Subject: Unmanned survey boat for inland and harbour work

Hello,

We map the beds of reservoirs, rivers and harbours, and want a small electric boat that follows planned survey lines by itself, with remote control as a fallback. We would take 100 a year for our own crews and for sale.

It travels on a van shelf 1,300 mm long and 600 mm deep. Empty and ready to launch it may weigh 22 kg. Two people must be able to lift it with its load aboard. The load is up to 20 kg of our own loggers, samples and spare cells. Crews will also pick the empty boat up by whatever sticks out, the satellite receiver included, and it must not come apart.

We survey at 2 m/s for 3 hours on one charge, and need about 5 m/s, empty, to get clear of traffic. It should float empty in 150 mm of water, turn on the spot, and keep going in light weed. It works in fresh and salt water. The closed boat should meet IP67. If it is holed at the bow or amidships, it must stay afloat with its load.

You must carry our satellite receiver: 160 mm across, 71 mm high, 1.2 kg, with a 5/8-11 UNC socket 16 mm deep underneath. It has its own battery and sends its position by Bluetooth. Each depth reading must belong to a point within 50 mm of the receiver's position in calm water, with no offset for the crew to type in.

Batteries get changed on the bank with wet hands and no tools. Anyone beside the boat must be able to stop the propellers, even if the computer has hung.

We are aiming at a works cost of €5,000 without receiver and sounder, and no more than €25,000 of tooling in total.

Regards,
Survey equipment manager

---

**39 kg on a short hull**

I start with weight. My budget by assembly is 16.6 kg, but adding up the pieces gives about 19 kg, so I design for 19 empty and 39 laden. The hull must displace 39 litres. Lifted by two handles, the laden boat puts an average of 39 × 9.81 / 2 = 190 N on each. Someone picking the empty boat up by the receiver also pulls about 190 N.

I compare three hull forms. Two slim hulls at the full 1.3 m, 120 mm deep and two-thirds full, need about 20 / (1.3 × 0.12 × 0.65), or 200 mm of width each. That floats, but leaves a 200 mm gap on the centreline, where the sounder belongs, and it would hang there on a strut and gather weed. One broad flat hull has room for everything, but its propellers hang below it, hit the ground first and carry the boat ashore. I choose a deep centre hull between two shallow side hulls. The tunnels between them house the propellers, and nothing hangs below the keel.

The boat is 1,150 mm long and 534 mm wide over the lip. The centre hull swells behind the bow to a flat keel 140 mm wide, the tunnel roofs lie 100 mm above the keel, and the shells join at 157 mm. About 42 litres lie below that joint, 3 more than the laden boat needs. A higher joint would give more freeboard, but also a deeper shell to form.

The tooling limit settles the shells. Injection tools for parts of 0.6 m² would cost several times €25,000, and hand-laid glass needs little tooling but hours of labour on each boat. Vacuum-formed ASA needs one simple tool per shell and stands sunlight. It asks for draft, so the walls lean 8 to 12 degrees, and for generous radii. I plan on walls of 2.5 mm below and 2.1 mm above. The two lips are bonded, with two dowels at the stern to locate them.

A watertight ABS bulkhead 460 mm from the stem closes off the bow, and a screw-out port gives access through it. Behind it, poured foam fills the side hulls up to the tunnel roofs, so no water can stand there.

**Thrust that survives weed**

A rudder does nothing at a standstill. Two reversing propellers, 276 mm apart, steer at any speed and turn the boat on the spot. They turn in opposite directions.

An inboard motor needs a shaft seal, which wears in silty water. I put a flooded, potted outrunner in each duct instead, so that only a cable enters the hull, through a gland. The motor turns 350 rpm per volt, which is 60 / (2π × 350) = 0.027 N m per ampere. At 850 W and 22.2 V it draws 38 A and gives 1.0 N m, and the 60 A limit gives 1.6. At 6,500 rpm the 75 mm pitch advances 8.1 m/s, which leaves 38% slip at 5 m/s. I estimate cruise at 220 W for the whole boat, so cruising barely loads the motors.

The magnet ring drives the propeller through the rotor hub, and the 6 mm shaft carries only thrust and side load. I allow 80 N of thrust a side. Each of the four arms of the base then takes 20 N over 18.5 mm, and its root, 4 wide and 12 deep, sees 20 × 18.5 / 96 = 4 MPa. The peak torque puts 1.6 / (4 × 0.04) = 10 N across each arm, which adds 10 × 18.5 / 32 = 6 MPa. Two stainless 686 bearings sit 57 mm apart in a stainless tube. They are wearing parts, and both are renewed whenever the rotor is drawn.

Ducts and bases are machined from 6061 aluminium, anodised, with a zinc anode on each bracket. The propellers are investment cast in A356, because milling twisted blades from solid is slow at 100 of each hand a year. Everything else in the two thrusters is common. Three raked blades ahead of each intake shed weed. They are laser cut and welded between the bracket and a skid, and the skid is level with the keel, so the boat stands on both.

Each thruster plugs a window in its tunnel roof. The plug is an aluminium block that carries the speed controller and passes its heat to the wet bracket. Six screws from below release the whole unit, and its leads have enough slack to be unplugged outside the hull.

**Receiver, sounder and hatch on one line**

The sounder sits in a PVC well in the keel, 665 mm from the stem, and the receiver stands directly above it. The receiver's top is 476 mm above the keel, so 5 degrees of heel shifts it by 476 × sin 5° = 41 mm.

That puts the receiver in the middle of the only sensible place for a hatch. A bridge over the hatch would be in the way of the batteries. As the receiver needs no cable, I mount its pole on the lid, and the two come off together.

A face gasket 1.1 m round would need clamps on every side. I use a soft tube round the lid's spigot that seals sideways in a frame, squeezed by 1 mm of its 5. The lid then needs only two hooks at the fore edge and two thumb screws aft. With 190 N on the pole the hooks take about 60 N each.

The clear opening is 336 × 242 mm. Battery trays and equipment plates are 236 mm long, so they lift out through it. The handles are bent stainless strip, with a plate behind each foot to spread its load over the thin wall.

**Current, and the stop**

Three hours at 220 W is 660 Wh. Two packs of 22.2 V and 16 Ah hold 710 Wh. At full thrust the motors draw 2 × 38.3 = 77 A, or about 38 A from each pack, behind a 50 A fuse each. Straps and plugs release by hand.

A stop button on each side lies in series with the contactor's coil, so either one cuts both drives whatever the computer does. With one alone, a person on the far side would have to reach half a metre across the deck. As the motors slow they return energy, and a brake chopper on the drives' side of the contactor holds the rail to 26.5 V.

Power gear stands on a plate above the sealed control box, open to the hatch. Power leads run high and most signal leads low, in lanes beside the plates. The compass sits under the foredeck, about 300 mm ahead of the packs. The four radios hang on the aft bulkhead within reach of the hatch, near their aerials. These are short rods that hang upright under the plastic deck, about 63 mm clear of the water at full load. Whips on the deck would invite a lift by their small SMA sockets, which aren't made to carry the boat.

**Building it**

Well, thruster mounts and fore bulkhead are bonded into the open bottom, and the bow is tried with water before the foam is poured. Stringers, bearers, aft bulkhead and payload trays follow. The deck gets its fittings on the bench and is then bonded on. Thrusters go in from below, and the other gear inside through the hatch. The payload trays are longer than the hatch, so they go in before the deck.

**Against the brief**

- Size: met. 1,150 mm long, and 544 mm wide over the handles, for a shelf of 1,300 × 600 mm.
- Empty mass: about 19 kg against 22, to be weighed. It is 14% over my own budget.
- 20 kg load: for calm water only, until it is tested afloat in the wakes of rivers and harbours. The joint of the shells then lies an estimated 7 mm above the water, so waves will wash over it. It is bonded all round, as the thruster mounts are below the water, and the hatch lies 305 − (157 − 7) = 155 mm above the water. The two bays hold 12 litres, so a full load must average 1.7 kg per litre, in pieces up to about 160 mm long, put in while the batteries are out. Water samples fill them at 12 kg: is that enough for you, or must the bays grow?
- Two-person lift: 190 N a handle on average. The laden boat balances about 676 mm from the stem, so the aft one of a diagonal pair takes up to 39 × 9.81 × 313 / 536 = 223 N. The strip's bending and twist are still to be worked out; the thin wall behind the handles is to be tested.
- Lifting by the receiver: the hooks reach about 126 MPa in a straight pull, below the yield of 316, about 205. A pull on the receiver's rim loads one hook more, which is to be worked out. The whole lid is to be tested, and so are the stop buttons, which stand 21 mm out. The four aerials are inside, under the plastic deck, where no hand can grip them; their range there is to be tested.
- 3 hours at 2 m/s: to be tested. The reserve on paper is 7%: above 710 / 3 = 237 W the packs must grow.
- 5 m/s: to be tested. Empty, the blade tips are only some 17 mm under water and may draw air; smaller propellers, set lower, would then be needed.
- 150 mm of water: estimated draught 106 mm empty, to be tested.
- Turning on the spot, and light weed: to be tested afloat.
- Salt water: mostly stainless, coated aluminium and plastic outside, with anodes. The bearings' ceramic balls insulate the rotors from these, so the bare aluminium rotor hubs still need a coating. Life to be tested.
- IP67: to be tested by immersion.
- Flooding: with the hold flooded, the bow's 28 litres and about 14 litres of foam and parts carry 39 kg, stern down and with little to spare. These volumes are estimates, to be worked out from the model, with more foam if they fall short. With the bow flooded the hold carries it: above the tunnel roofs alone it has 0.55 × 0.48 × 0.2 m, or 53 litres. Both to be tested.
- Receiver: met. The stud is 14 mm long for the 16 mm socket.
- Survey lines and remote control: the autopilot board steers by the receiver's Bluetooth position, and a 2.4 GHz radio takes the crew's commands. To be tested.
- Depth within 50 mm of position: met at rest over a level bed, still to be worked out under way and for slopes. At 2 m/s the boat covers 50 mm in 25 ms, so depths and Bluetooth positions must be matched by time stamps, which aren't shown yet. At 200 kHz the sound waves are 7.4 mm long, and the sounder's 44 mm face sends a beam about 60 × 7.4 / 44 = 10 degrees wide. With the estimated 0.3 degrees of trim, the first echo from a level bed therefore still comes from straight below. On a slope it comes from uphill, as with any single beam; down to what depth and slope that keeps the 50 mm is to be worked out.
- Batteries without tools: none is needed. The grip of wet hands on the low thumb screws and the tight plugs is to be tried, and taller heads, or pull loops on the plugs, fitted if it fails.
- Stop: there is a button on each side. The circuit works without the computer, and is to be tried on every boat with each button.
- 100 a year: the processes suit it.
- Cost and tooling: not costed. Quotes are needed before release, against €5,000 a boat and €25,000 of tooling. Formed shells, laser-cut sheet and common thruster parts serve both.

The model that follows has the bays as stated here; larger ones aren't in it, and wait for your answer.

design.py (build123d, millimetres) builds the pieces and their assembly, and ends with product, the parts list, where each made piece names the folder of its shop programs. Its other words: bodies: what moves as one, the first standing still; joins: how the copies of a body hold; joints: a tree, each at 0 in the pose drawn; after: joints that move first; holds_by: the pair that keeps a setting, or hand, or load; cables: drawn only; order: each copy with the way it comes from, and how far; show: about six seconds of the product at work; comes_out: pulls right out; in_place: wound, tied or threaded where it sits; yearly: how many are made in a year; spec: the ratings, loads, sizes and flows of such a product; turn: leaves its place by turning; drives: what moves each axis; tools: tool points with their payload; tolerances: datums, sizes and fits that matter, by piece. Part 1 of 4:

FILE: design.py
import functools
from math import cos, pi, radians, sin, tan

from build123d import *

# x runs aft from the stem, y to starboard, z up from the keel.

# Sheer line and lip
LENGTH, HALF_BEAM, SHEER_Z, LIP = 1150, 267, 157, 12
TIP_X, KNUCKLE, SHOULDER_X, BOW_R = -13, (245, 228), 500, 1300
SHEER_SLOPE = (HALF_BEAM - KNUCKLE[1]) / (SHOULDER_X - KNUCKLE[0])
TIP_R, KNUCKLE_R, SHOULDER_R, LIP_CORNER_R = 36, 50, 600, 3
DECK_WALL, BOTTOM_WALL, ROOT_R = 2.1, 2.5, 2
LIP_PINS, LIP_PIN_D, LIP_PIN_L, LIP_PIN_SEAT, LIP_PIN_HOLE = [(1142, side * 200) for side in (-1, 1)], 3, 6, 2.9, 3.1  # dowels, pressed into the bottom, that locate the deck

# Deck
DECK_Z, DECK_DRAFT, DECK_STERN_X, DECK_EDGE_R, DECK_CORNER_R, DECK_ROOT_R = 305, 8, 1124, 18, 22, 4
FORE_X, FORE_R, AFT_X, AFT_SLOPE, AFT_R = 305, 440, 1016, 33, 40
FAIRING_X, FAIRING_Z, FAIRING_R, FAIRING_DRAFT, FAIRING_RAKE, FAIRING_RISE = 124, 281, 12.5, 8, 3, 3
HATCH_X, POLE_X = 694, 665
RIM, RIM_H, RIM_DRAFT, OPENING = (370, 276, 33), 4, 35, (336, 242, 20)
FRAME_W, FRAME_H, FRAME_WEB, FRAME_FLANGE, FRAME_LEAD_IN, FRAME_TOP = 11, 20, 6, 5, 2, RIM_H - DECK_WALL  # bonded under the rim
ANTENNA_X, ANTENNA_PITCH, ANTENNA_H, ANTENNA_FOOT = 982, 105, 90, (30, 8)  # under the deck, where no hand can grip them
ANTENNA_Y = [ANTENNA_PITCH * (k - 1.5) for k in range(4)]
STOP_X, STOP_Z, STOP_HOLE = 1050, 248, 16.5  # high on each side, behind the aft handle
VENT_AT, FITTING_HOLE = 70, 12.2  # down the aft slope, clear of the water at full load
STOP_D, STOP_COLLAR, STOP_COLLAR_H, STOP_HEAD, STOP_HEAD_H, STOP_RISE, STOP_TRAVEL = 16, 20, 4, 30, 12, 21, 4
STOP_THREAD_L, STOP_NUT_H, STOP_DEPTH, STOP_BLOCK, STOP_TAB_L = 9.5, 4, 28, (8.8, 17.8), 6
COMPASS, COMPASS_ANGLE, COMPASS_Y = (30, 30, 11), 15, 50  # under the foredeck's arc, far from the drive current

# Bottom
BOTTOM_DRAFT, CHINE_R = 12, 9
BOTTOM_STERN_X, TRANSOM_DRAFT, TRANSOM_R = 1131, 10, 8
SIDE_KEEL = [(243, SHEER_Z), (261, 116), (507, 67), (619, 57), (LENGTH, 57)]  # profile of the side hulls
ROOF_Z, TUNNEL, TUNNEL_DRAFT, ROOF_R = 100, [(200, 140), (1200, 200)], 8, 4  # the tunnels widen aft, where their roofs lie under water
ROOF_X, ROOF_RISE, ROOF_BLEND_R = 420, 12, 150  # ahead of this the roofs rise to the bow
FOREFOOT_Z = 30
KEEL_X, KEEL_BLEND_R, KEEL_HALF, RUN_ANGLE = (300, 520), 500, 78, 1.5  # abaft the bow the centre hull deepens and swells, to float the payload
# Centre hull: height, stem, nose radius, shoulder, half width there, and the two ends of the swell; the keel's profile trims the lowest
WATERLINES = [(-5, 102, 7, 130, 9, 295, 570), (FOREFOOT_Z, 76, 14, 125, 19, 285, 555), (85, 44, 16, 230, 51, 305, 530), (SHEER_Z, 23, 18, 340, 94, 400, 520)]
FLARE = (1.2, 1.15, 1.09, 1.08)  # a wall measured level at each waterline, across the bow's flare
DRAIN_Z, BOW_DRAIN_Z = 20, 30
FLOOR_Z, CEILING_Z = ROOF_Z + BOTTOM_WALL, DECK_Z - DECK_WALL

# Handles
HANDLE_X, HANDLE_Z, HANDLE_T, HANDLE_W, FOOT_W = (363, 899), 240, 3, 13, 16
HANDLE_L, FOOT_L, HANDLE_BEND_R, LEG_L, LEG_ANGLE, ARCH_ANGLE = 160, 20, 3, 4, 80, 28
FOOT_HOLE_PITCH, FOOT_CENTRE = 8, 71
BACKING = (36, 70, 5)  # spreads a foot's moment over the thin wall

# Hatch; heights from the deck
LID, LID_H, LID_EDGE_R = (384, 290, 40), 10, 2
LID_DEPTH, LID_SKIN, SKIRT, CHANNEL_Z, RIB, RIB_X, HUB_D = 15, 3, 5, 6, 4, (-98, 66), 58
SEAL_D, SEAL_BORE, SEAL_Z, SEAL_GROOVE, SPIGOT_PLAY, SPIGOT_WALL = 5, 3.5, -7, (3.5, 6), 0.5, 6  # soft tube round the spigot, squeezed by 20% in the frame
HOOK_Y, HOOK_W, HOOK_T, HOOK_FOOT, HOOK_L, HOOK_ANGLE, HOOK_HOLES = 70, 20, 2, 17, 14, 53, [(12, -5), (12, 5)]  # hold the lid's fore edge under the frame
LID_TAB, LID_TAB_R, LID_SCREWS, LID_TILT = (20, 26, 3), 8, [(202, -45), (202, 45)], 20  # two thumb screws hold the ears on the aft edge, and the lid fits one way only
FINGER_NOTCH = (24, 46, 7.5)  # through the skirt between the ears
THUMB_L, THUMB_HEAD, THUMB_K = 10, 16, 3.5
DECK_NUT_D, DECK_NUT_L, DECK_NUT_FLANGE, DECK_NUT_TAP = 9, 12, (18, 2), (8.5, 9.8)
POLE_D, POLE_TOP, POLE_HOLE = 16, 100, 16.5
STUD_D, STUD_PITCH, STUD_L, STUD_RELIEF, SHOULDER_D, SHOULDER_T = 15.875, 25.4 / 11, 14, (12.8, 3.5), 28, 5  # 5/8-11 UNC survey thread on its seat
JOURNAL_D, POLE_END_D, POLE_FLATS, POLE_FLATS_Z, POLE_END_Z = 14, 12, 10, -19, -33
POLE_GROOVE = (11.6, -6, -4)  # root diameter, from, to
SOCKET_D, SOCKET_FLANGE_D, SOCKET_Z, SOCKET_END_Z, SOCKET_SCREW_R, SOCKET_GROOVE = 24, 48, -20, -25, 19, (20.8, -5.6, -3)

# Receiver and camera
RECEIVER_D, RECEIVER_BODY_H, RECEIVER_BAND_H, RECEIVER_H, KEYPAD_Z, RECEIVER_SOCKET_L = 160, 39, 19, 71, 19, 16
SCOOP, SCOOP_DEPTH, BROW, BROW_DEPTH, DOOR, DOOR_SEAM = [(-60, 0), (-53, 21), (-30, 32), (80, 35)], 2, (72, 54, 17), 1, (-30, 40, 12), 1
BEZEL_D, BEZEL_H, BEZEL_BED = 19, 1.6, 0.5  # the rim lies on a bed of sealant
BEZEL_TUBE_D, BEZEL_L, CAMERA_D, CAMERA_L, WINDOW_D, WINDOW_T, CAMERA_SCREW_Z = 16, 22, 11, 30, 14, 1.5, -17

# Thrusters; z runs aft from the duct's mouth and x up
THRUSTER_X, THRUSTER_Y, THRUSTER_Z = 1015, 138, 50
DUCT_D, DUCT_BORE, DUCT_L, DUCT_SEAT_D, DUCT_WAIST_Z, DUCT_TAIL_D, DUCT_LIP_R = 96, 78, 62, 80, 36, 81, 3.5
PAD_X, PAD_HOLES = 46, [(z, y) for z in (12, 28) for y in (-7.5, 7.5)]
POD_D, BASE_Z, ARM_W, ARM_ROOT_R, ARM_SCREW_R, ARM_SINK_D = 43, (6, 18), (4, 8), 3.5, 47, 8.7
ARM_ANGLES, ARM_SCREW_Z = (45, 135, 225, 315), sum(BASE_Z) / 2
POD_HOLE_R, LEAD_HOLE_D, LEAD_SLOT_W, HEAD_SLOT_W, MOTOR_LEAD_D, GLAND_AT = 14.5, 8.5, 9, 7, 7.5, -26
TUBE_D, TUBE_BORE, TUBE_COLLAR_D, TUBE_END_Z, LEAD_IN = 16, 11, 19, 60, 0.5
TUBE_NOSE_D, TUBE_NOSE_Z = 15.8, -2  # stands free ahead of the base, so that the press fit doesn't close the fore bearing's seat
STATOR_D, STATOR_Z, RING_D, RING_BORE, RING_SEAT_D, RING_Z = 32, (23.5, 55.5), 39, 33, 36, (23, 66)
SHAFT_D, BEARING_D, BEARING_W, INNER_RING_D, OUTER_RING_BORE = 6, 13, 5, 8.2, 8.7  # ball bearing 686-2RS
SHAFT_SEAT_D, SHAFT_FLANGE_D, SHAFT_RELIEF, SPACER_T, BEARING_PLAY = 8, 12, (5.5, 1.3), 1, 0.02
PRESS, KNURL_L = 0.015, 6  # a side; the seats of tube and shaft are also knurled, behind a plain pilot
COLLAR_D, COLLAR_Z, SHAFT_Z = 12, (-11, TUBE_NOSE_Z - SPACER_T), (-12, 75)
HUB_Z, SPIGOT_D, HUB_SCREW_R = (62.5, 68), 14, 13.5
NOSE_CENTRE_Z, NOSE_ROOM_D, NOSE_ROOM_Z, NOSE_SEAT_Z = -6, 17, -14, -4
PROP_D, PROP_PITCH, PROP_BLADES, PROP_Z, BLADE_Z, BLADE_SPREAD = 76.6, 75, 3, (19, 72), 33, 0.65
BLADE_STATIONS, BLADE_EDGE, BLADE_CORNER_R, BLADE_ROOT_R = [(15, 2.1), (41, 1.2)], 0.6, 6, 1.5  # radius and half thickness
TAIL_Z, TAIL_SEAT_Z, TAIL_R = (82, 108), 82, 30
BRACKET_T, BRACKET_PLAN, BRACKET_R, BRACKET_BEVEL, LEAD_BUSH_D = 4, [(-160, 33), (-90, 33), (-74, 41), (96, 41)], 6, 20, 14
BRACKET_HOLES = [(x, side * y) for x, y in ((-36, 13), (74, 17)) for side in (-1, 1)]
ROOF_HOLES = [(x, side * 35) for x in (-66, -8, 76) for side in (-1, 1)]
GUARD_T, GUARD_Y, GUARD_TAB = 4, (-18, 0, 18), (-144, -134)
GUARD_INNER, GUARD_OUTER = [(-130, PAD_X), (-72, -4), (-3, -41)], [(-148, PAD_X), (-91, -5), (-28, -PAD_X - BRACKET_T)]  # raked 45 degrees and less
SKID_PLAN = [(-22, 22), (-3, 22), (12, 14), (36, 14)]
ANODE, ANODE_AT, ANODE_HOLES, ANODE_SEAT = (16, 60, 6), 88, 44, 4.5
SPREADER_Z, SPREADER_W, SPREADER_R, SPREADER_T = (-44, 82), 52, 12, 10
SPREADER_CORD, SPREADER_GROOVE, SPREADER_SEAL_Z, SPREADER_PLAY = 3, (2.2, 4), 5.5, 0.15
GLAND_SEAL, GLAND_SEAT = (16, 20, 2), 1.6  # under the motor gland's hexagon, squeezed by 20%
MOUNT_Z, MOUNT_W, MOUNT_R, MOUNT_T, MOUNT_COLLAR, MOUNT_INSERT_DEPTH = (-76, 90), 84, 8, 11, 3, 9
CONTROLLER_AT, CONTROLLER_HOLES, CONTROLLER_BODY, MOTOR_PLUG_H = 31, 66, (54, 40, 23), 17
MOTOR_PLUG_AT, POWER_PLUG_AT, SIGNAL_AT = -4, 14, (-20, 13)  # on the controller

# Echo sounder, under the pole
WELL_SPIGOT_D, WELL_FOOT_D, WELL_D, WELL_BORE, WELL_STEP_Z, WELL_H, WELL_SCREW_R = 52, 58, 66, 44, 16, 36, 27.5
WELL_HOLE = WELL_SPIGOT_D + 0.6

# Frames and trays
BULKHEAD_X, BULKHEAD_T, BOND_GAP, BOND_FILLET, BILGE_Z, LIMBER = (460, 935), 4, 1, 8, 18, (205, 18, 8)
BOW_GLANDS, BOW_VENT_AT, GLAND_NUT = [(134, 284), (156, 284)], (0, 282), (15, 2.8)  # in the fore bulkhead
ACCESS_Z, ACCESS_HOLE, ACCESS_FLANGE, ACCESS_BORE, ACCESS_DEPTH, ACCESS_PITCH = 195, 112, (140, 4), 102, 10, 3  # 4 inch inspection port
STRINGER_X, STRINGER_Y, STRINGER_W, STRINGER_H = (BULKHEAD_X[0] + BULKHEAD_T + BOND_FILLET, THRUSTER_X + MOUNT_Z[0]), 112, 12, 14
TRAY_Z, SHEET_T, FOLD_H = FLOOR_Z + STRINGER_H, 1.5, 12
PACK, PACK_X, PACK_SOCKET_Y = (82, 212, 70), (551, 644), -88
XT90, XT90_NOSE, XT90_PINS, XT60_NOSE = (22, 11, 20), (20, 9, 8), 11, (14, 7, 8)
TRAY_W, TRAY_L, TRAY_H, TRAY_HOLE_X, STRAP_Y = 89, 236, 18, 15, 55  # trays and plates pass the hatch, and their screws lie under it
BAY_X, BAY_Y, BAY_L, BAY_W, BAY_HOLE_PITCH, BAY_STRAP_PITCH = 676, 182, 404, 104, 80, 200  # a payload tray under each side deck, about the laden boat's centre of buoyancy
BEARER_PITCH, BEARER_L = 280, 120
PLATE_X, PLATE_W, PLATE_HOLE_PITCH = 778, 172, 136
STANDOFF_L, STANDOFF_FLATS, STANDOFF_STUD, STANDOFF_DEPTH = 70, 7, 8, 10
SHELF_Z = TRAY_Z + SHEET_T
GEAR_Z = SHELF_Z + STANDOFF_L + SHEET_T  # the power gear stands over the control box, open to the hatch
STRINGER_HOLES = [x + s * TRAY_HOLE_X for x in PACK_X for s in (-1, 1)] + [PLATE_X + s * PLATE_HOLE_PITCH / 2 for s in (-1, 1)]
SIDE_FOAM_Z = FLOOR_Z - 0.5
CLIP_X, CLIP_Y, CLIP_DROP, CLIP_PITCH = (370, 570, 680), 145, 9, 5

# Power gear: studs M6
STUD_PAD_H, STUD_H, BUS_PAD_H, GEAR_FOOT, LINK_L, LINK_W, LINK_T = 25, 14, 40, 6, 44, 16, 2
LUG_T, LUG_L, LUG_RISE, WASHER_T, INLINE_FUSE = 1.2, 24, 4, 1.6, (9, 30)
ISOLATOR_AT, ISOLATOR_STUDS, ISOLATOR_KNOB_Y, KNOB_Z, POLE_STUDS, FUSE_L, FUSE_PITCH = (752, -22), 20, 32, 48, 22, 44, 22
BUS_AT, BUS_STUDS, COIL_AT = (836, -70), (18, 9), (-28, -52)
CHOPPER, CHOPPER_MIDDLE, CHOPPER_HOLES = (40, 68), (10, 22), [(22, 22), (-2, 22)]
FUSE_HOLES, ISOLATOR_HOLES, CONTACTOR_HOLES, BUS_HOLES = [(2, 22), (-33, 11)], [(-23, 45), (23, 45)], [(-28, -18), (28, -52)], [(-9, 0), (9, 0)]
COVER_X, COVER_HALF, COVER_ARM, COVER_H, COVER_WALL, COVER_POST, COVER_POST_D = (741, 808), 108, (45, 22), 17, 1.8, (-16, 11), 9

# Control box and its boards, from the box's middle
BOX_AT, BOX_W, BOX_H, BOX_WALL, BOX_FLOOR, BOX_CORNER_R, BOX_ROOM_R = (PLATE_X, 0), 160, 50, 6, 3, 4, 20
BOX_SCREW, BOX_LID_T, BOX_GASKET_T, BOX_POST_D, BOX_GLAND_Z = 74, 6, 3, 8, 37
BOX_LID_Z = BOX_H + 2  # the lid seats on four posts, with its soft sponge squeezed by a third
BOSS_D, BOARD_Z, BOARD_T, BOARD_HOLE, BOARD_CORNER_R = 9, 10, 1.6, 3.2, 3
PORT_GLANDS, STARBOARD_GLANDS, AFT_GLANDS = (-24, 0, 24, 48), (-48, -24, 0, 24, 48), (-23, 3, 29, 55)
POWER_BOARD, POWER_HOLES = (-60, -68, 64, -28), [(-54, -36), (6, -46), (58, -36)]
PILOT_BOARD, PILOT_HOLES = (-68, -26, 68, 68), [(-57, -14), (-57, 56), (0, 46), (46, -10), (46, 42)]
AFT_PLUG_Y = (-16, 5, 29, 53)
PORT_PLUG_Y, STARBOARD_PLUG_Y, AFT_PLUG_X, LINK_PLUGS, PLUG_H = -58, 58, 58, [(30, -35), (30, -7)], 7
PAYLOAD_SOCKET_X, PAYLOAD_PLUG = -48, (10, -63)
SUPPLY_PLUG_X, SUPPLY_PLUG_H = sum(PORT_GLANDS[:2]) / 2, 16
RADIO, RADIO_Y, RADIO_Z, RADIO_HOLES, RADIO_EAR_T, RADIO_PLUG_AT = (14, 36, 50), (-60, -20, 20, 60), 246, 60, 2, 11

# Standard parts and cables
POWER_D, AUX_D, SIGNAL_D, COAX_D = 5.5, 3, 4, 2.5
PITCH = {2: 0.4, 3: 0.5, 4: 0.7, 6: 1.0, 8: 1.25, 12: 1.5, 16: 1.5}
CLEARANCE = {3: 3.4, 4: 4.5, 6: 6.6}
SINK_D = {3: 6.72, 4: 8.96}
GLANDS, GLAND_THREAD_L = {12: (15, 22, 6.5), 16: (19, 25, 9)}, 8  # spanner size, height, bore
UP, DOWN = (Align.CENTER, Align.CENTER, Align.MIN), (Align.CENTER, Align.CENTER, Align.MAX)


def near(shapes, *points):
    """The vertex, edge or face nearest to each point."""
    return [min(shapes, key=lambda shape: shape.distance_to(point)) for point in points]


def spun(profile):
    """A turned body about z. Points are (radius, z), or (radius, z, R) at the end of an arc, which turns left where R is positive."""
    with BuildPart() as body:
        with BuildSketch(Plane.XZ):
            with BuildLine():
                for a, b in zip(profile, profile[1:] + profile[:1]):
                    if len(b) > 2:
                        RadiusArc(a[:2], b[:2], -b[2])
                    else:
                        Line(a[:2], b)
            make_face()
        revolve(axis=Axis.Z)
    return body.part


def drill(d, depth):
    """A hole down from each current location."""
    Cylinder(d / 2, depth, align=DOWN, mode=Mode.SUBTRACT)


def tap(d, depth, drilled):
    drill(d, depth)
    drill(d - PITCH[d], drilled)


def countersink(d):
    Cone(0, d / 2, d / 2, align=DOWN, mode=Mode.SUBTRACT)


def hexagon(flats, z0, z1, mode=Mode.ADD):
    add(Solid.extrude(Pos(0, 0, z0) * Face(Wire.make_polygon([Vector(flats / 3 ** 0.5, 0).rotate(Axis.Z, 60 * k) for k in range(6)])), (0, 0, z1 - z0)), mode=mode)


# ---------------------------------------------------------------- shells


def sheer_plan(inset, stern_x):
    with BuildSketch() as plan:
        with BuildLine():
            RadiusArc((TIP_X, 0), KNUCKLE, BOW_R)
            Polyline(KNUCKLE, (SHOULDER_X, HALF_BEAM), (stern_x + inset, HALF_BEAM), (stern_x + inset, 0))
            mirror(about=Plane.XZ)
        make_face()
        if inset:
            offset(amount=-inset, kind=Kind.INTERSECTION)
    return plan.sketch


def lip_outline():
    with BuildSketch() as lip:
        add(sheer_plan(0, LENGTH))
        for x, r in ((TIP_X, TIP_R), (KNUCKLE[0], KNUCKLE_R), (SHOULDER_X, SHOULDER_R), (LENGTH, LIP_CORNER_R)):
            fillet(lip.vertices().filter_by_position(Axis.X, x - 1, x + 1), r)
    return lip.sketch


def uprights(part, x):
    """The corners of a shell's wall that meet the sheer near x."""
    return [e for e in part.edges() if e.bounding_box().size.Z > 8 and abs(min(e.vertices(), key=lambda v: abs(v.Z - SHEER_Z)).X - x) < 20]


def flange(height, inside):
    """A shell's lip; for the room inside it, the plate beyond the joint."""
    with BuildPart() as plate:
        with BuildSketch(Plane.XY.offset(SHEER_Z)):
            if inside:
                with Locations((LENGTH / 2, 0)):
                    Rectangle(LENGTH + 40, 2 * HALF_BEAM + 40)
            else:
                add(lip_outline())
        extrude(amount=-8 * height if inside else height)
    return plate.part


CAMERA_PLACE = Location((FAIRING_X, 0, FAIRING_Z), (0, FAIRING_RAKE - 90, 0))


def fairing(inset):
    r, lean, foot = FAIRING_R - inset, radians(FAIRING_DRAFT), -30
    y, z = r * cos(lean), r * sin(lean)
    with BuildPart() as rib:
        with BuildSketch(Plane.YZ.offset(FAIRING_X - 10)), Locations((0, FAIRING_Z)):
            Circle(r)
            Polygon((y, z), (-y, z), (-y + (foot - z) * tan(lean), foot), (y - (foot - z) * tan(lean), foot), align=None)
        extrude(amount=FORE_X - FAIRING_X, dir=Vector(1, 0).rotate(Axis.Y, -FAIRING_RISE))
        split(bisect_by=Plane(CAMERA_PLACE).offset(-inset), keep=Keep.BOTTOM)
        fillet(rib.faces().sort_by(Axis.X)[0].edges().sort_by(Axis.Z)[1:], 2.8 - inset)
    return rib.part


@functools.cache
def deck_body(inset):
    """The deck's outer form, or with its wall as inset the room inside."""
    step, top = inset / cos(radians(DECK_DRAFT)), DECK_Z - inset
    aft, rim_step = AFT_X - inset * tan(radians(AFT_SLOPE / 2)), inset * tan(radians(45 - RIM_DRAFT / 2))
    with BuildPart() as walls:
        extrude(Pos(0, 0, SHEER_Z) * sheer_plan(LIP + step, DECK_STERN_X - step), amount=DECK_Z - SHEER_Z + 10, dir=(0, 0, 1), taper=DECK_DRAFT)
        for x, r in ((0, TIP_R - LIP), (KNUCKLE[0], KNUCKLE_R), (SHOULDER_X, SHOULDER_R), (DECK_STERN_X, DECK_CORNER_R)):
            fillet(uprights(walls.part, x), r - inset)
    with BuildPart() as deck:
        with BuildSketch(Plane.XZ) as profile:
            with BuildLine():
                fore = JernArc((FORE_X, top), (-1, 0), FORE_R - inset, 50)
                Polyline(fore @ 1, ((fore @ 1).X, 0), (LENGTH, 0), (LENGTH, top - (LENGTH - aft) * tan(radians(AFT_SLOPE))), (aft, top), fore @ 0)
            make_face()
            fillet(near(profile.vertices(), (aft, top)), AFT_R - inset)
        extrude(amount=HALF_BEAM, both=True)
        add(walls.part, mode=Mode.INTERSECT)
        crown = near(deck.faces(), (HATCH_X, 0, top), (FORE_X / 2, 0, top - 25), (aft + 50, 0, top - 30), (aft, 0, top))
        fillet([e for face in crown for e in face.edges() if sum(e in other.edges() for other in crown) == 1], DECK_EDGE_R - inset)
        add(flange(DECK_WALL, inset))
        fillet(near(deck.faces(), (LENGTH - 5, 0, SHEER_Z + DECK_WALL + 1))[0].inner_wires()[0].edges(), DECK_ROOT_R + inset)
        add(fairing(inset))
        fillet(deck.edges(Select.NEW), ROOT_R + inset)
        with BuildSketch(Plane.XY.offset(top)), Locations((HATCH_X, 0)):  # raised hatch rim
            RectangleRounded(RIM[0] - 2 * rim_step, RIM[1] - 2 * rim_step, RIM[2] - rim_step)
        extrude(amount=RIM_H, taper=RIM_DRAFT)
        fillet(deck.faces().sort_by(Axis.Z)[-1].edges(), 3 - inset)
        fillet(near(deck.faces(), (ANTENNA_X, 0, top))[0].inner_wires()[0].edges(), 1 + inset)
    return deck.part


def wall_place(point, outward, z):
    """A place on the deck's leaning wall, over a point of its foot: z looks out, x lies level."""
    lean, out = radians(DECK_DRAFT), Vector(outward).normalized()
    origin = Vector(point) - out * (z - SHEER_Z) * tan(lean) + Vector(0, 0, z)
    return Plane(origin, x_dir=Vector(0, 0, 1).cross(out), z_dir=out * cos(lean) + Vector(0, 0, sin(lean))).location


def handle_place(x, side):
    slope = SHEER_SLOPE * (x < SHOULDER_X)
    out = Vector(-slope, side).normalized()
    return wall_place(Vector(x, side * (HALF_BEAM - slope * (SHOULDER_X - x))) - out * LIP, out, HANDLE_Z)


HANDLE_PLACES = [handle_place(x, side) for side in (-1, 1) for x in HANDLE_X]
FOOT_HOLES = [(end * FOOT_CENTRE + k * FOOT_HOLE_PITCH / 2, 0) for end in (-1, 1) for k in (-1, 1)]
ANTENNA_PLACES = [Location((ANTENNA_X, y, CEILING_Z)) for y in ANTENNA_Y]
SWITCH_PLACES = [wall_place((STOP_X, side * (HALF_BEAM - LIP)), (0, side), STOP_Z) for side in (-1, 1)]
VENT_PLACE = Location((AFT_X, 0, DECK_Z), (0, AFT_SLOPE, 0)) * Pos(VENT_AT, 0)
COMPASS_PLACE = Location((FORE_X, COMPASS_Y, DECK_Z - FORE_R), (0, -COMPASS_ANGLE, 0)) * Pos(0, 0, FORE_R - DECK_WALL - 0.2)
DECK_NUT_PLACES = [Location((HATCH_X + x, y, DECK_Z)) for x, y in LID_SCREWS]
LIP_PIN_PLACES = [Location((*at, SHEER_Z + DECK_WALL)) for at in LIP_PINS]
DECK_HOLES = [
    *[(place * Pos(hole), CLEARANCE[4]) for place in HANDLE_PLACES for hole in FOOT_HOLES],
    *[(place, STOP_HOLE) for place in SWITCH_PLACES],
    *[(place, DECK_NUT_D + 0.2) for place in DECK_NUT_PLACES],
    *[(place, LIP_PIN_HOLE) for place in LIP_PIN_PLACES],
    (CAMERA_PLACE, BEZEL_TUBE_D), (VENT_PLACE, FITTING_HOLE)]
DRAIN_PLACE = Location((BOTTOM_STERN_X - (SHEER_Z - DRAIN_Z) * tan(radians(TRANSOM_DRAFT)), 0, DRAIN_Z), (0, 90 + TRANSOM_DRAFT, 0))


def hatch_outline(grow):
    """About the hatch's middle, so far outside its clear opening."""
    with BuildSketch() as outline:
        RectangleRounded(OPENING[0] + 2 * grow, OPENING[1] + 2 * grow, OPENING[2] + grow)
    return outline.sketch


def hatch_opening():
    return Pos(HATCH_X, 0) * hatch_outline(FRAME_LEAD_IN + 0.5)


def make_deck_shell():
    with BuildPart() as deck:
        add(deck_body(0))
        add(deck_body(DECK_WALL), mode=Mode.SUBTRACT)
        extrude(Pos(0, 0, DECK_Z) * hatch_opening(), amount=10, both=True, mode=Mode.SUBTRACT)
        add([place * Solid.make_cylinder(d / 2, 8, Plane.XY.offset(-5)) for place, d in DECK_HOLES], mode=Mode.SUBTRACT)
    return deck.part


def centre_half_width(z, inset):
    """Of the centre hull, abaft its swell."""
    return KEEL_HALF + z * tan(radians(TUNNEL_DRAFT)) - inset / cos(radians(TUNNEL_DRAFT))


def waterline(z, stem, nose_r, shoulder_x, shoulder_half, swell_x, full_x, wall, flare):
    """A round nose, a bow arc, a straight run, the swell and the parallel body, each tangent to the next."""
    shoulder, run, inset, half = Vector(shoulder_x, shoulder_half), Vector(1, 0).rotate(Axis.Z, RUN_ANGLE), wall * flare, centre_half_width(z, wall)
    swell, ease = shoulder + run * (swell_x - shoulder_x), (full_x - swell_x) / 3
    inward, nose = Vector(run.Y, -run.X), Vector(stem + nose_r, 0)
    gap = nose - shoulder
    bow_r = (gap.length ** 2 - nose_r ** 2) / (2 * (gap.dot(inward) - nose_r))
    centre = shoulder + inward * bow_r
    starboard = [centre + (nose - centre).normalized() * (bow_r - inset), *[p + inward * inset for p in (shoulder, swell, swell + run * ease)],
                 *[Vector(x, half) for x in (full_x - ease, full_x, LENGTH)]]
    port = [Vector(p.X, -p.Y) for p in starboard[::-1]]
    with BuildSketch(Plane.XY.offset(z)) as outline:
        with BuildLine():
            ThreePointArc(port[6], (stem + inset, 0), starboard[0])
            RadiusArc(*starboard[:2], bow_r - inset)
            Line(*starboard[1:3])
            Bezier(*starboard[2:6])
            Polyline(*starboard[5:], *port[:2])
            Bezier(*port[1:5])
            Line(*port[4:6])
            RadiusArc(*port[5:], bow_r - inset)
        make_face()
    return outline.sketch


def centre_hull(inset):
    with BuildPart() as hull:
        loft([waterline(*row, inset, flare) for row, flare in zip(WATERLINES, FLARE)])
        with BuildSketch(Plane.XZ) as profile:
            knees = [(KEEL_X[0], FOREFOOT_Z + inset), (KEEL_X[1], inset)]
            Polygon((0, DECK_Z), (0, FOREFOOT_Z + inset), *knees, (LENGTH + 10, inset), (LENGTH + 10, DECK_Z), align=None)
            fillet(near(profile.vertices(), *knees), KEEL_BLEND_R)
        extrude(amount=HALF_BEAM, both=True, mode=Mode.INTERSECT)
        fillet(near(hull.edges(), *[(THRUSTER_X, side * KEEL_HALF, 0) for side in (-1, 1)]), CHINE_R - inset)
    return hull.part


def side_hulls(inset):
    """Both side hulls, and the tunnel roof that joins them."""
    with BuildPart() as tunnel:
        with BuildSketch(Plane.XY.offset(SHEER_Z)):
            grow = inset / cos(radians(TUNNEL_DRAFT)) - (SHEER_Z - ROOF_Z) * tan(radians(TUNNEL_DRAFT))
            Polygon(*[(x, side * (y + grow)) for side in (-1, 1) for x, y in TUNNEL[::-side]], align=None)
        extrude(amount=SHEER_Z, dir=(0, 0, -1), taper=-TUNNEL_DRAFT)
        with BuildSketch(Plane.XZ) as roof:
            knee = Vector(ROOF_X + inset * tan(radians(ROOF_RISE / 2)), ROOF_Z + inset)
            Polygon((0, 10), (2 * LENGTH, 10), (2 * LENGTH, knee.Y), knee, (0, knee.Y + knee.X * tan(radians(ROOF_RISE))), align=None)
            fillet(near(roof.vertices(), knee), ROOF_BLEND_R - inset)
        extrude(amount=HALF_BEAM, both=True, mode=Mode.INTERSECT)
        fillet(near(tunnel.edges(), *[(THRUSTER_X, side * TUNNEL[1][1], ROOF_Z) for side in (-1, 1)]), ROOF_R + inset)
    with BuildPart() as walls:
        with BuildSketch(Plane.XY.offset(SHEER_Z)):
            ahead = Vector(KNUCKLE) * 1.5 - Vector(SHOULDER_X, HALF_BEAM) * 0.5
            half = [(ahead.X, ahead.Y), (SHOULDER_X, HALF_BEAM), (LENGTH + 60, HALF_BEAM)]
            Polygon(*[(x, -y) for x, y in half], *half[::-1], align=None)
            offset(amount=-LIP - 1 - inset / cos(radians(BOTTOM_DRAFT)), kind=Kind.INTERSECTION)
        extrude(amount=SHEER_Z - 10, dir=(0, 0, -1), taper=BOTTOM_DRAFT)
        fillet(uprights(walls.part, SHOULDER_X), SHOULDER_R - inset)
    with BuildPart() as hulls:
        with BuildSketch(Plane.XZ) as profile:
            above = Vector(SIDE_KEEL[0]) * 2 - Vector(SIDE_KEEL[1])
            Polygon(above, *SIDE_KEEL[1:], (LENGTH, above.Y), align=None)
            for corner, r in zip(SIDE_KEEL[1:4], (12, 150, 150)):
                fillet(near(profile.vertices(), corner), r)
            if inset:
                offset(amount=-inset)
        extrude(amount=HALF_BEAM, both=True)
        add(walls.part, mode=Mode.INTERSECT)
        add(tunnel.part, mode=Mode.SUBTRACT)
        soles = [face for face in hulls.faces().filter_by(Plane.XY) if face.center().Z < SIDE_KEEL[2][1]]
        fillet([e for face in soles for e in face.edges() if e.length > 200], CHINE_R - inset)
    return hulls.part


@functools.cache
def bottom_body(inset):
    """The bottom's outer form, or with its wall as inset the room inside."""
    rake = radians(TRANSOM_DRAFT)
    with BuildPart() as bottom:
        add(side_hulls(inset))
        add(centre_hull(inset))
        split(bisect_by=Plane((BOTTOM_STERN_X, 0, SHEER_Z), z_dir=(-cos(rake), 0, sin(rake))).offset(inset))
        fillet(near(bottom.edges(), *[(THRUSTER_X, side * centre_half_width(ROOF_Z, inset), ROOF_Z + inset) for side in (-1, 1)]), ROOF_R + inset)
        transom = near(bottom.faces(), (BOTTOM_STERN_X, 0, ROOF_Z))[0]
        fillet([e for e in transom.edges() if e.center().Z < SHEER_Z - 1], TRANSOM_R - inset)
        add(flange(-BOTTOM_WALL, inset))
        fillet(near(bottom.faces(), (LENGTH - 5, 0, SHEER_Z - BOTTOM_WALL - 1))[0].inner_wires()[0].edges(), ROOT_R + inset)
    return bottom.part


def spreader_outline(grow):
    with BuildSketch() as outline, Locations((sum(SPREADER_Z) / 2, 0)):
        RectangleRounded(SPREADER_Z[1] - SPREADER_Z[0] + 2 * grow, SPREADER_W + 2 * grow, SPREADER_R + grow)
    return outline.sketch


def roof_windows():
    return [Pos(THRUSTER_X, side * THRUSTER_Y) * spreader_outline(MOUNT_COLLAR + 0.3) for side in (-1, 1)]


ROOF_SCREWS = [(THRUSTER_X + x, side * THRUSTER_Y + y) for side in (-1, 1) for x, y in ROOF_HOLES]


def make_bottom_shell():
    with BuildPart() as bottom:
        add(bottom_body(0))
        add(bottom_body(BOTTOM_WALL), mode=Mode.SUBTRACT)
        for window in roof_windows():  # for the thrusters' mounts
            extrude(Pos(0, 0, ROOF_Z) * window, amount=5, both=True, mode=Mode.SUBTRACT)
        with Locations(*[(x, y, FLOOR_Z) for x, y in ROOF_SCREWS]):
            drill(CLEARANCE[4], BOTTOM_WALL)
        with Locations(*LIP_PIN_PLACES):
            drill(LIP_PIN_SEAT, LIP_PIN_L)
        with Locations((POLE_X, 0, 5)):  # for the sounder well
            drill(WELL_HOLE, 8)
        with Locations(DRAIN_PLACE * Pos(0, 0, 3)):
            drill(FITTING_HOLE, 8)
    return bottom.part


# ---------------------------------------------------------------- deck fittings


def handle_path():
    """The middle of the strip from one end to the top of the arch: foot, bend, leg, bend, thigh and half the arch."""
    r = HANDLE_BEND_R + HANDLE_T / 2
    with BuildLine():
        foot = Line((-HANDLE_L / 2, HANDLE_T / 2), (-HANDLE_L / 2 + FOOT_L, HANDLE_T / 2))
        heel = JernArc(foot @ 1, foot % 1, r, LEG_ANGLE)
        leg = PolarLine(heel @ 1, LEG_L, LEG_ANGLE)
        knee = JernArc(leg @ 1, leg % 1, r, ARCH_ANGLE - LEG_ANGLE)
        thigh = PolarLine(knee @ 1, LEG_L, ARCH_ANGLE)
        arch = JernArc(thigh @ 1, thigh % 1, -(thigh @ 1).X / sin(radians(ARCH_ANGLE)), -ARCH_ANGLE)
    return [foot, heel, leg, knee, thigh, arch]


def make_handle():
    path = handle_path()
    with BuildPart() as handle:
        for run, width in ((path, HANDLE_W), ([*path[:2], path[2].trim(0, 0.5)], FOOT_W)):
            with BuildSketch(Plane.XZ):
                with BuildLine():
                    for side in (-1, 1):
                        for edge in run:
                            points = [edge @ t + (edge % t).rotate(Axis.Z, 90) * side * HANDLE_T / 2 for t in (0, 0.5, 1)]
                            ThreePointArc(points) if edge.geom_type == GeomType.CIRCLE else Line(points[::2])
                    for edge, t in ((run[0], 0), (run[-1], 1)):
                        Line([edge @ t + (edge % t).rotate(Axis.Z, 90) * side * HANDLE_T / 2 for side in (-1, 1)])
                make_face()
            extrude(amount=width / 2, both=True)
        mirror(about=Plane.YZ)
        with Locations(*[(x, y, HANDLE_T) for x, y in FOOT_HOLES]):
            drill(CLEARANCE[4], HANDLE_T)
    return handle.part


def make_backing_plate():
    with BuildPart() as plate:
        with BuildSketch():
            RectangleRounded(*BACKING[:2], 12)
            with GridLocations(FOOT_HOLE_PITCH, 0, 2, 1):
                Circle(2, mode=Mode.SUBTRACT)
        extrude(amount=-BACKING[2])
    return plate.part


BEZEL_OUTSIDE = [(BEZEL_D / 2 - 0.5, BEZEL_H), (BEZEL_D / 2, BEZEL_H - 0.5), (BEZEL_D / 2, BEZEL_BED), (BEZEL_TUBE_D / 2 - 0.05, BEZEL_BED),
                 (BEZEL_TUBE_D / 2 - 0.05, 0.5 - BEZEL_L), (BEZEL_TUBE_D / 2 - 0.55, -BEZEL_L)]
WINDOW_Z, WINDOW_SEAT_D, CAMERA_BORE = BEZEL_H - WINDOW_T - 0.2, WINDOW_D + 0.2, CAMERA_D + 0.1
BEZEL_SCREW = Location((-BEZEL_TUBE_D / 2, 0, CAMERA_SCREW_Z), (0, -90, 0))


def make_camera_bezel():
    with BuildPart() as bezel:
        add(spun(BEZEL_OUTSIDE + [(0, -BEZEL_L), (0, BEZEL_H)]))
        with Locations((0, 0, BEZEL_H)):
            drill(CAMERA_BORE, BEZEL_H + BEZEL_L)
            drill(WINDOW_SEAT_D, BEZEL_H - WINDOW_Z)
        with Locations(BEZEL_SCREW):  # its screw lies within the tube, so that bezel and camera go in and out from ahead
            drill(2, 4)
    return bezel.part


def make_camera_window():
    with BuildPart() as window:
        Cylinder(WINDOW_D / 2, WINDOW_T, align=UP)
    return window.part


def make_camera():
    with BuildPart() as camera:
        Cylinder(CAMERA_D / 2, CAMERA_L, align=DOWN)
        drill(7, 0.8)  # lens
    return camera.part


def make_antenna():
    """A rod that hangs from its adhesive foot."""
    d, t = ANTENNA_FOOT
    return spun([(0, -ANTENNA_H), (3.5, -ANTENNA_H), (4.5, 1 - ANTENNA_H), (4.5, -t), (d / 2, -t), (d / 2, 0), (0, 0)])


def make_stop_switch():
    with BuildPart() as body:
        Cylinder(STOP_COLLAR / 2, STOP_COLLAR_H, align=UP)
        fillet(body.edges().group_by(Axis.Z)[-1], 1.2)
        Cylinder(STOP_D / 2, STOP_THREAD_L, align=DOWN)
        with Locations((0, 0, STOP_COLLAR_H)):  # the head's stem slides here
            drill(STOP_D - 2.7, STOP_TRAVEL + 1)
    return body.part


def make_stop_button():
    with BuildPart() as head:
        with Locations((0, 0, STOP_RISE)):
            Cylinder(STOP_HEAD / 2, STOP_HEAD_H, align=DOWN)
        fillet(head.edges().group_by(Axis.Z)[-1], STOP_HEAD_H / 2)
        fillet(head.edges().group_by(Axis.Z)[0], 1.5)
        with Locations((0, 0, STOP_COLLAR_H - 0.8)):
            Cylinder(STOP_D / 2 - 1.5, STOP_RISE - STOP_COLLAR_H - 2, align=UP)
    return head.part


def make_stop_nut():
    with BuildPart() as nut:
        with BuildSketch():
            Circle(STOP_COLLAR / 2)
            with PolarLocations(STOP_COLLAR / 2, 12):
                Circle(1, mode=Mode.SUBTRACT)
            Circle(STOP_D / 2, mode=Mode.SUBTRACT)
        extrude(amount=-STOP_NUT_H)
    return nut.part


def make_stop_contacts():
    with BuildPart() as contacts:
        with BuildSketch(Plane.XY.offset(-STOP_THREAD_L)):  # coupling on the body's end
            RectangleRounded(STOP_COLLAR, STOP_COLLAR, 2)
        extrude(amount=-6)
        with Locations((0, 0, -STOP_DEPTH)):
            with GridLocations(STOP_BLOCK[0], 0, 2, 1):
                Box(STOP_BLOCK[0] - 0.3, STOP_BLOCK[1], STOP_DEPTH - STOP_THREAD_L, align=UP)
            with GridLocations(STOP_BLOCK[0], STOP_BLOCK[1] - 4.5, 2, 2):  # solder tabs
                Box(2.8, 0.5, STOP_TAB_L, align=DOWN)
    return contacts.part


def make_compass():
    """Its foam pad follows the deck."""
    r = FORE_R - DECK_WALL
    with BuildPart() as compass:
        with BuildSketch():
            RectangleRounded(*COMPASS[:2], 4)
        extrude(amount=-COMPASS[2])
        with Locations((0, 0, -r)):
            Cylinder(r, COMPASS[1], rotation=(90, 90, 0), mode=Mode.INTERSECT)
    return compass.part


def make_vent():
    with BuildPart() as vent:
        add(spun([(2.5, -10), (6, -10), (6, 0), (7.5, 0), (7.5, 6), (6.5, 7), (0, 7), (0, 3), (2.5, 3)]))
        hexagon(17, 0, 3.5)
    return vent.part


def make_drain_plug():
    # The socket, which stays in the transom, and its screwed plug are one body
    with BuildPart() as plug:
        add(spun([(3.5, -10), (6, -10), (6, 0), (10, 0), (10, 2), (7, 3), (7, 6), (0, 6), (0, 0), (3.5, 0)]))
        with Locations((0, 0, 6)):
            Box(14, 3, 5, align=UP)
    return plug.part


def make_cable_clip():
    with BuildPart() as clip:
        Box(20, 20, 2, align=DOWN)
        Box(8, CLIP_PITCH + 9, CLIP_DROP + 4.5, align=DOWN)
        with BuildSketch(Plane.YZ), Locations((0, -CLIP_DROP)):  # for two leads
            SlotCenterToCenter(CLIP_PITCH, 5)
        extrude(amount=5, both=True, mode=Mode.SUBTRACT)
    return clip.part


# ---------------------------------------------------------------- hatch and receiver

POLE_AT = POLE_X - HATCH_X
SOCKET_SCREWS = [(SOCKET_SCREW_R * cos(k * pi / 2), SOCKET_SCREW_R * sin(k * pi / 2)) for k in range(4)]
LID_CHANNEL = (LID[0] - 2 * SKIRT, LID[1] - 2 * SKIRT, LID[2] - SKIRT)
SOCKET_SEAT_Z, SOCKET_LEAD_IN, LID_INSERT_DEPTH = CHANNEL_Z + 0.5, 1, 8
# A hook's face touches the frame's lower edge, along the arc that it takes as the lid tilts on its fore edge
HOOK_X = (FRAME_H - FRAME_TOP - LID_DEPTH) / tan(radians(HOOK_ANGLE)) - OPENING[0] / 2 + 0.1
HOOK_SCREWS = [(HOOK_X + x, side * HOOK_Y + y) for side in (-1, 1) for x, y in HOOK_HOLES]
LID_INSERTS = [(POLE_AT + x, y) for x, y in SOCKET_SCREWS] + HOOK_SCREWS


def lid_pockets():
    with BuildSketch() as pockets:
        add(hatch_outline(-SPIGOT_PLAY - SPIGOT_WALL))
        Rectangle(LID[0], RIB, mode=Mode.SUBTRACT)
        with Locations(*[(x, 0) for x in RIB_X]):
            Rectangle(RIB, LID[1], mode=Mode.SUBTRACT)
        with Locations((POLE_AT, 0)):
            Rectangle(2 * RIB, LID[1], mode=Mode.SUBTRACT)
            Circle(HUB_D / 2, mode=Mode.SUBTRACT)
        fillet([v for v in pockets.vertices() if abs(v.Y) < HUB_D or min(abs(v.X - x) for x in (*RIB_X, POLE_AT)) < 2 * RIB], 8)
        with Locations(*[(HOOK_X, side * HOOK_Y) for side in (-1, 1)]):  # pads of the hooks
            RectangleRounded(2 * HOOK_FOOT + 2, HOOK_W + 2, 4, mode=Mode.SUBTRACT)
        fillet([v for v in pockets.vertices() if v.X < HOOK_X + 5 and abs(abs(v.Y) - HOOK_Y) < HOOK_W], 8)
    return pockets.sketch


def lid_plan():
    """The lid with its ears."""
    with BuildSketch() as plan:
        RectangleRounded(*LID)
        with Locations(*[(LID[0] / 2, y) for _, y in LID_SCREWS]):
            RectangleRounded(2 * LID_TAB[0], LID_TAB[1], LID_TAB_R)
        fillet(near(plan.vertices(), *[(LID[0] / 2, y + side * LID_TAB[1] / 2) for _, y in LID_SCREWS for side in (-1, 1)]), LID_TAB_R)
    return plan.sketch


def finger_notch():
    return Pos((LID[0] - SKIRT) / 2, 0) * RectangleRounded(*FINGER_NOTCH)


def make_hatch_lid():
    notch = finger_notch()
    with BuildPart() as lid:
        with BuildSketch():
            RectangleRounded(*LID)
        extrude(amount=LID_H)
        fillet(lid.edges().group_by(Axis.Z)[-1], LID_EDGE_R)
        extrude(lid_plan(), amount=LID_TAB[2])
        with Locations(*[(x, y, LID_TAB[2]) for x, y in LID_SCREWS]):
            drill(CLEARANCE[4], LID_TAB[2])
        with BuildSketch():  # channel for the rim
            RectangleRounded(*LID_CHANNEL)
        extrude(amount=CHANNEL_Z, mode=Mode.SUBTRACT)
        extrude(notch, amount=CHANNEL_Z, mode=Mode.SUBTRACT)
        with BuildSketch(Plane.XY.offset(CHANNEL_Z)):  # ribbed spigot
            add(hatch_outline(-SPIGOT_PLAY))
        extrude(amount=-CHANNEL_Z - LID_DEPTH)
        with BuildSketch(Plane.XY.offset(SEAL_Z)):  # groove of the gasket
            add(hatch_outline(0))
            add(hatch_outline(-SPIGOT_PLAY - SEAL_GROOVE[0]), mode=Mode.SUBTRACT)
        extrude(amount=SEAL_GROOVE[1] / 2, both=True, mode=Mode.SUBTRACT)
        extrude(Pos(0, 0, LID_H - LID_SKIN) * lid_pockets(), amount=2 * LID_DEPTH, dir=(0, 0, -1), mode=Mode.SUBTRACT)
        with Locations(Location((POLE_AT, 0, -LID_DEPTH), (180, 0, 0))):
            drill(POLE_HOLE, LID_DEPTH + LID_H)
            drill(SOCKET_D, LID_DEPTH + SOCKET_SEAT_Z)
            countersink(SOCKET_D + 2 * SOCKET_LEAD_IN)
        with Locations(*[Location((x, y, -LID_DEPTH), (180, 0, 0)) for x, y in LID_INSERTS]):
            drill(4, LID_INSERT_DEPTH)
    return lid.part


def make_lid_hook():
    with BuildPart() as hook:
        with BuildSketch(Plane.XZ) as section:
            tip, knee = Vector(-HOOK_L, 0).rotate(Axis.Z, HOOK_ANGLE), (HOOK_T * tan(radians(HOOK_ANGLE / 2)), -HOOK_T)
            Polygon((HOOK_FOOT, 0), (0, 0), tip, tip + Vector(0, -HOOK_T).rotate(Axis.Z, HOOK_ANGLE), knee, (HOOK_FOOT, -HOOK_T), align=None)
            fillet(near(section.vertices(), (0, 0)), 2 * HOOK_T)
            fillet(near(section.vertices(), knee), HOOK_T)
        extrude(amount=HOOK_W / 2, both=True)
        with Locations(*HOOK_HOLES):
            drill(CLEARANCE[3], HOOK_T)
    return hook.part


def make_thumb_screw():
    with BuildPart() as screw:
        Cylinder(THUMB_HEAD / 2, THUMB_K, align=UP)
        chamfer(screw.edges().filter_by(GeomType.CIRCLE), 0.4)
        with PolarLocations(THUMB_HEAD / 2, 46):  # straight knurl
            Box(0.6, 0.6, THUMB_K, rotation=(0, 0, 45), align=UP, mode=Mode.SUBTRACT)
        add(spun(shank(4, THUMB_L) + [(2, 0), (0, 0)]))
    return screw.part


DECK_NUT_TOP = [(DECK_NUT_D / 2 - 0.3, 0), (DECK_NUT_D / 2, -0.3), (DECK_NUT_D / 2, -DECK_WALL), (DECK_NUT_FLANGE[0] / 2, -DECK_WALL)]
DECK_NUT_FOOT = [(DECK_NUT_D / 2 - 0.5, -DECK_NUT_L), (DECK_NUT_D / 2, 0.5 - DECK_NUT_L), *[(d / 2, -DECK_WALL - DECK_NUT_FLANGE[1]) for d in (DECK_NUT_D, DECK_NUT_FLANGE[0])]]


def make_deck_nut():
    """Blind, so that it lets no water in; its flange bears on the deck from below."""
    with BuildPart() as nut:
        add(spun(DECK_NUT_TOP + DECK_NUT_FOOT[::-1] + [(0, -DECK_NUT_L), (0, 0)]))
        tap(4, *DECK_NUT_TAP)
    return nut.part

def make_hatch_frame():
    """Stiffens the deck round the opening, and gives the gasket its bore and the hooks their seat."""
    with BuildPart() as frame:
        with BuildSketch():
            add(hatch_outline(FRAME_W))
            add(hatch_outline(0), mode=Mode.SUBTRACT)
        extrude(amount=-FRAME_H)
        extrude(Pos(0, 0, -FRAME_FLANGE) * (hatch_outline(FRAME_W + 1) - hatch_outline(FRAME_WEB)), amount=FRAME_H, dir=(0, 0, -1), mode=Mode.SUBTRACT)
        chamfer(frame.faces().sort_by(Axis.Z)[-1].inner_wires()[0].edges(), FRAME_LEAD_IN)
    return frame.part


def make_hatch_gasket():
    middle = hatch_outline(SEAL_D / 2 - SPIGOT_PLAY - SEAL_GROOVE[0]).wire()
    with BuildPart() as gasket:
        with BuildSketch(Plane(middle @ 0, z_dir=middle % 0)):
            Circle(SEAL_D / 2)
            Circle(SEAL_BORE / 2, mode=Mode.SUBTRACT)
        sweep(path=middle)
    return gasket.part


SOCKET_TOP = [(SOCKET_D / 2 - 0.55, CHANNEL_Z), (SOCKET_D / 2 - 0.05, CHANNEL_Z - 0.5), (SOCKET_D / 2 - 0.05, -LID_DEPTH), (SOCKET_FLANGE_D / 2, -LID_DEPTH)]
SOCKET_FOOT = [(SOCKET_D / 2 - 0.5, SOCKET_END_Z), (SOCKET_D / 2, SOCKET_END_Z + 0.5), (SOCKET_D / 2, SOCKET_Z), (SOCKET_FLANGE_D / 2, SOCKET_Z)]
SOCKET_INSIDE = [(JOURNAL_D / 2 + 0.3, CHANNEL_Z), (JOURNAL_D / 2, CHANNEL_Z - 0.8), (JOURNAL_D / 2, SOCKET_Z - 0.5), (POLE_FLATS / 2, SOCKET_Z - 0.5)]
SOCKET_SLOT = POLE_FLATS + 0.1


def groove(root, z0, z1):
    return spun([(root / 2, z0), (root / 2 + 3, z0), (root / 2 + 3, z1), (root / 2, z1)])


def make_pole_socket():
    with BuildPart() as socket:
        add(spun(SOCKET_TOP + SOCKET_FOOT[::-1] + [(POLE_FLATS / 2, SOCKET_END_Z)] + SOCKET_INSIDE[::-1]))
        add(groove(*SOCKET_GROOVE), mode=Mode.SUBTRACT)
        with Locations((0, 0, SOCKET_Z)):  # the pole's flats lie in this slot, so that it can't turn
            Box(SOCKET_SLOT, SOCKET_FLANGE_D, SOCKET_Z - SOCKET_END_Z, align=DOWN, mode=Mode.SUBTRACT)
        with Locations(*[(x, y, -LID_DEPTH) for x, y in SOCKET_SCREWS]):
            drill(CLEARANCE[3], -LID_DEPTH - SOCKET_Z)
    return socket.part


POLE_FOOT = [(POLE_END_D / 2 - 0.7, POLE_END_Z), (POLE_END_D / 2, POLE_END_Z + 0.7), (POLE_END_D / 2, POLE_FLATS_Z), (JOURNAL_D / 2 - 0.55, POLE_FLATS_Z),
             (JOURNAL_D / 2 - 0.05, POLE_FLATS_Z + 0.5), (JOURNAL_D / 2 - 0.05, CHANNEL_Z), (POLE_D / 2, CHANNEL_Z),
             (POLE_D / 2, POLE_TOP - SHOULDER_T - 2), (POLE_D / 2 + 2, POLE_TOP - SHOULDER_T, -2), (SHOULDER_D / 2, POLE_TOP - SHOULDER_T)]
POLE_HEAD = [(STUD_D / 2 - 1.5, POLE_TOP + STUD_L), (STUD_D / 2, POLE_TOP + STUD_L - 1.5), (STUD_D / 2, POLE_TOP), (SHOULDER_D / 2 - 0.5, POLE_TOP), (SHOULDER_D / 2, POLE_TOP - 0.5)]
STUD_GROOVE = (STUD_RELIEF[0], POLE_TOP, POLE_TOP + STUD_RELIEF[1])


def make_pole():
    with BuildPart() as pole:
        add(spun(POLE_FOOT + POLE_HEAD[::-1] + [(0, POLE_TOP + STUD_L), (0, POLE_END_Z)]))
        add([groove(*POLE_GROOVE), groove(*STUD_GROOVE)], mode=Mode.SUBTRACT)
        with Locations(*[(side * (POLE_FLATS / 2 + 2), 0, POLE_FLATS_Z) for side in (-1, 1)]):  # flats
            Box(4, POLE_END_D, POLE_FLATS_Z - POLE_END_Z, align=DOWN, mode=Mode.SUBTRACT)
    return pole.part


def receiver_bowl(inset):
    r = RECEIVER_D / 2 - inset
    return spun([(0, 0), (r - 13, 0), (r - 7.5, 4.7, 6), (r - 2, RECEIVER_BODY_H), (0, RECEIVER_BODY_H)])


@functools.cache
def receiver_inlay(name, grow=0):
    """The keypad on the receiver's front, or a port flap on its side, with the depth of its recess."""
    with BuildPart() as inlay:
        if name == "keypad":
            with BuildSketch(Plane.YZ.offset(-RECEIVER_D / 2)) as shield, Locations((0, KEYPAD_Z)):
                Ellipse(42 + grow, 12 + grow)
                Rectangle(62 + 2 * grow, 40, mode=Mode.INTERSECT)
                fillet(shield.vertices(), 3)
        else:
            with BuildSketch(Plane.XZ.offset(RECEIVER_D / 2)) as flap, Locations((0, KEYPAD_Z + 3)):
                Trapezoid(32 + 2 * grow, 13 + 2 * grow, 55)
                fillet(flap.vertices(), 2)
        extrude(amount=25, both=True)
        add(receiver_bowl(-1 if grow else 0.5 if name == "keypad" else 3), mode=Mode.INTERSECT)
        add(receiver_bowl(2 if name == "keypad" else 5), mode=Mode.SUBTRACT)
    return inlay.part


FLAP_ANGLES = (14, 166)


def make_receiver_body():
    with BuildPart() as scoop:  # the waist that sweeps up each side
        with BuildSketch(Plane.XZ):
            with BuildLine():
                ThreePointArc(*SCOOP[:3])
                Polyline(*SCOOP[2:], (RECEIVER_D / 2, 0), SCOOP[0])
            make_face()
        extrude(amount=RECEIVER_D, both=True)
        add(receiver_bowl(SCOOP_DEPTH), mode=Mode.SUBTRACT)
    with BuildPart() as brow:  # the arched recess over the keypad
        with BuildSketch(Plane.YZ), Locations((0, KEYPAD_Z)):
            Ellipse(*BROW[1:])
            Rectangle(BROW[0], BROW[2], align=(Align.CENTER, Align.MIN), mode=Mode.INTERSECT)
        extrude(amount=-RECEIVER_D)
        add(receiver_bowl(BROW_DEPTH), mode=Mode.SUBTRACT)
    with BuildPart() as seam:  # round the battery door, low on the port side
        with BuildSketch(Plane.XZ), Locations((sum(DOOR[:2]) / 2, 0)):
            RectangleRounded(DOOR[1] - DOOR[0], 2 * DOOR[2], 3)
            RectangleRounded(DOOR[1] - DOOR[0] - 2 * DOOR_SEAM, 2 * (DOOR[2] - DOOR_SEAM), 3 - DOOR_SEAM, mode=Mode.SUBTRACT)
        extrude(amount=RECEIVER_D)
        add(receiver_bowl(SCOOP_DEPTH + DOOR_SEAM), mode=Mode.SUBTRACT)
    with BuildPart() as body:
        add(receiver_bowl(0))
        for detail in (scoop, brow, seam):
            add(detail.part, mode=Mode.SUBTRACT)
        add(receiver_inlay("keypad", 1.5), mode=Mode.SUBTRACT)
        recess = Rot(0, 0, FLAP_ANGLES[0]) * receiver_inlay("flap", 0.5)
        add([recess, recess.mirror(Plane.XZ)], mode=Mode.SUBTRACT)
        Cylinder(STUD_D / 2, RECEIVER_SOCKET_L, align=UP, mode=Mode.SUBTRACT)  # blind
    return body.part


def make_receiver_band():
    r, z0, z1 = RECEIVER_D / 2, RECEIVER_BODY_H, RECEIVER_BODY_H + RECEIVER_BAND_H
    return spun([(0, z0), (r - 1.5, z0), (r - 0.5, z0 + 1), (r, z1 - 4), (r - 2.5, z1, 4.5), (0, z1)])


def make_receiver_cap():
    r, z = RECEIVER_D / 2, RECEIVER_BODY_H + RECEIVER_BAND_H
    return spun([(0, z), (r - 3, z), (r - 15, z + 8.5, 40), (r - 22, z + 10.5, 20), (0, RECEIVER_H, 700)])


def make_receiver_keypad():
    with BuildPart() as keypad:
        add(receiver_inlay("keypad"))
        add(Pos(-RECEIVER_D / 2, 0, KEYPAD_Z) * Rot(0, 90, 0) * Solid.make_cylinder(8, 12), mode=Mode.SUBTRACT)
        for angle in (-19, -11, 11, 19):  # lamps
            add(Rot(0, 0, angle) * Pos(-RECEIVER_D / 2, 0, KEYPAD_Z) * Rot(0, 90, 0) * Solid.make_cylinder(2, 12), mode=Mode.SUBTRACT)
    return keypad.part


def make_receiver_button():
    with BuildPart() as button:
        add(Pos(-RECEIVER_D / 2, 0, KEYPAD_Z) * Rot(0, 90, 0) * Solid.make_cylinder(5.5, 12))
        add(receiver_bowl(0), mode=Mode.INTERSECT)
        add(receiver_bowl(2), mode=Mode.SUBTRACT)
    return button.part


def make_receiver_flap():
    return receiver_inlay("flap")


# ---------------------------------------------------------------- thrusters

DUCT_FRONT = [(DUCT_D / 2 - DUCT_LIP_R, 0), (DUCT_D / 2, DUCT_LIP_R, DUCT_LIP_R), (DUCT_D / 2, DUCT_WAIST_Z)]
DUCT_TAIL = [(DUCT_TAIL_D / 2, DUCT_L), (DUCT_D / 2, DUCT_WAIST_Z, -50)]
DUCT_INSIDE = [(DUCT_SEAT_D / 2 + DUCT_LIP_R, 0), (DUCT_SEAT_D / 2, DUCT_LIP_R, -DUCT_LIP_R), (DUCT_SEAT_D / 2, BASE_Z[1]), (DUCT_BORE / 2, BASE_Z[1]), (DUCT_BORE / 2, DUCT_L)]


def backwards(profile):
    """The same profile from its other end."""
    ends = profile[::-1]
    return [ends[0][:2]] + [(*point[:2], *[-r for r in before[2:]]) for before, point in zip(ends, ends[1:])]


def arm_end(angle, r):
    """On an arm's line, with z looking outward."""
    return Rot(0, 0, angle) * Location((r, 0, ARM_SCREW_Z), (0, 90, 0))
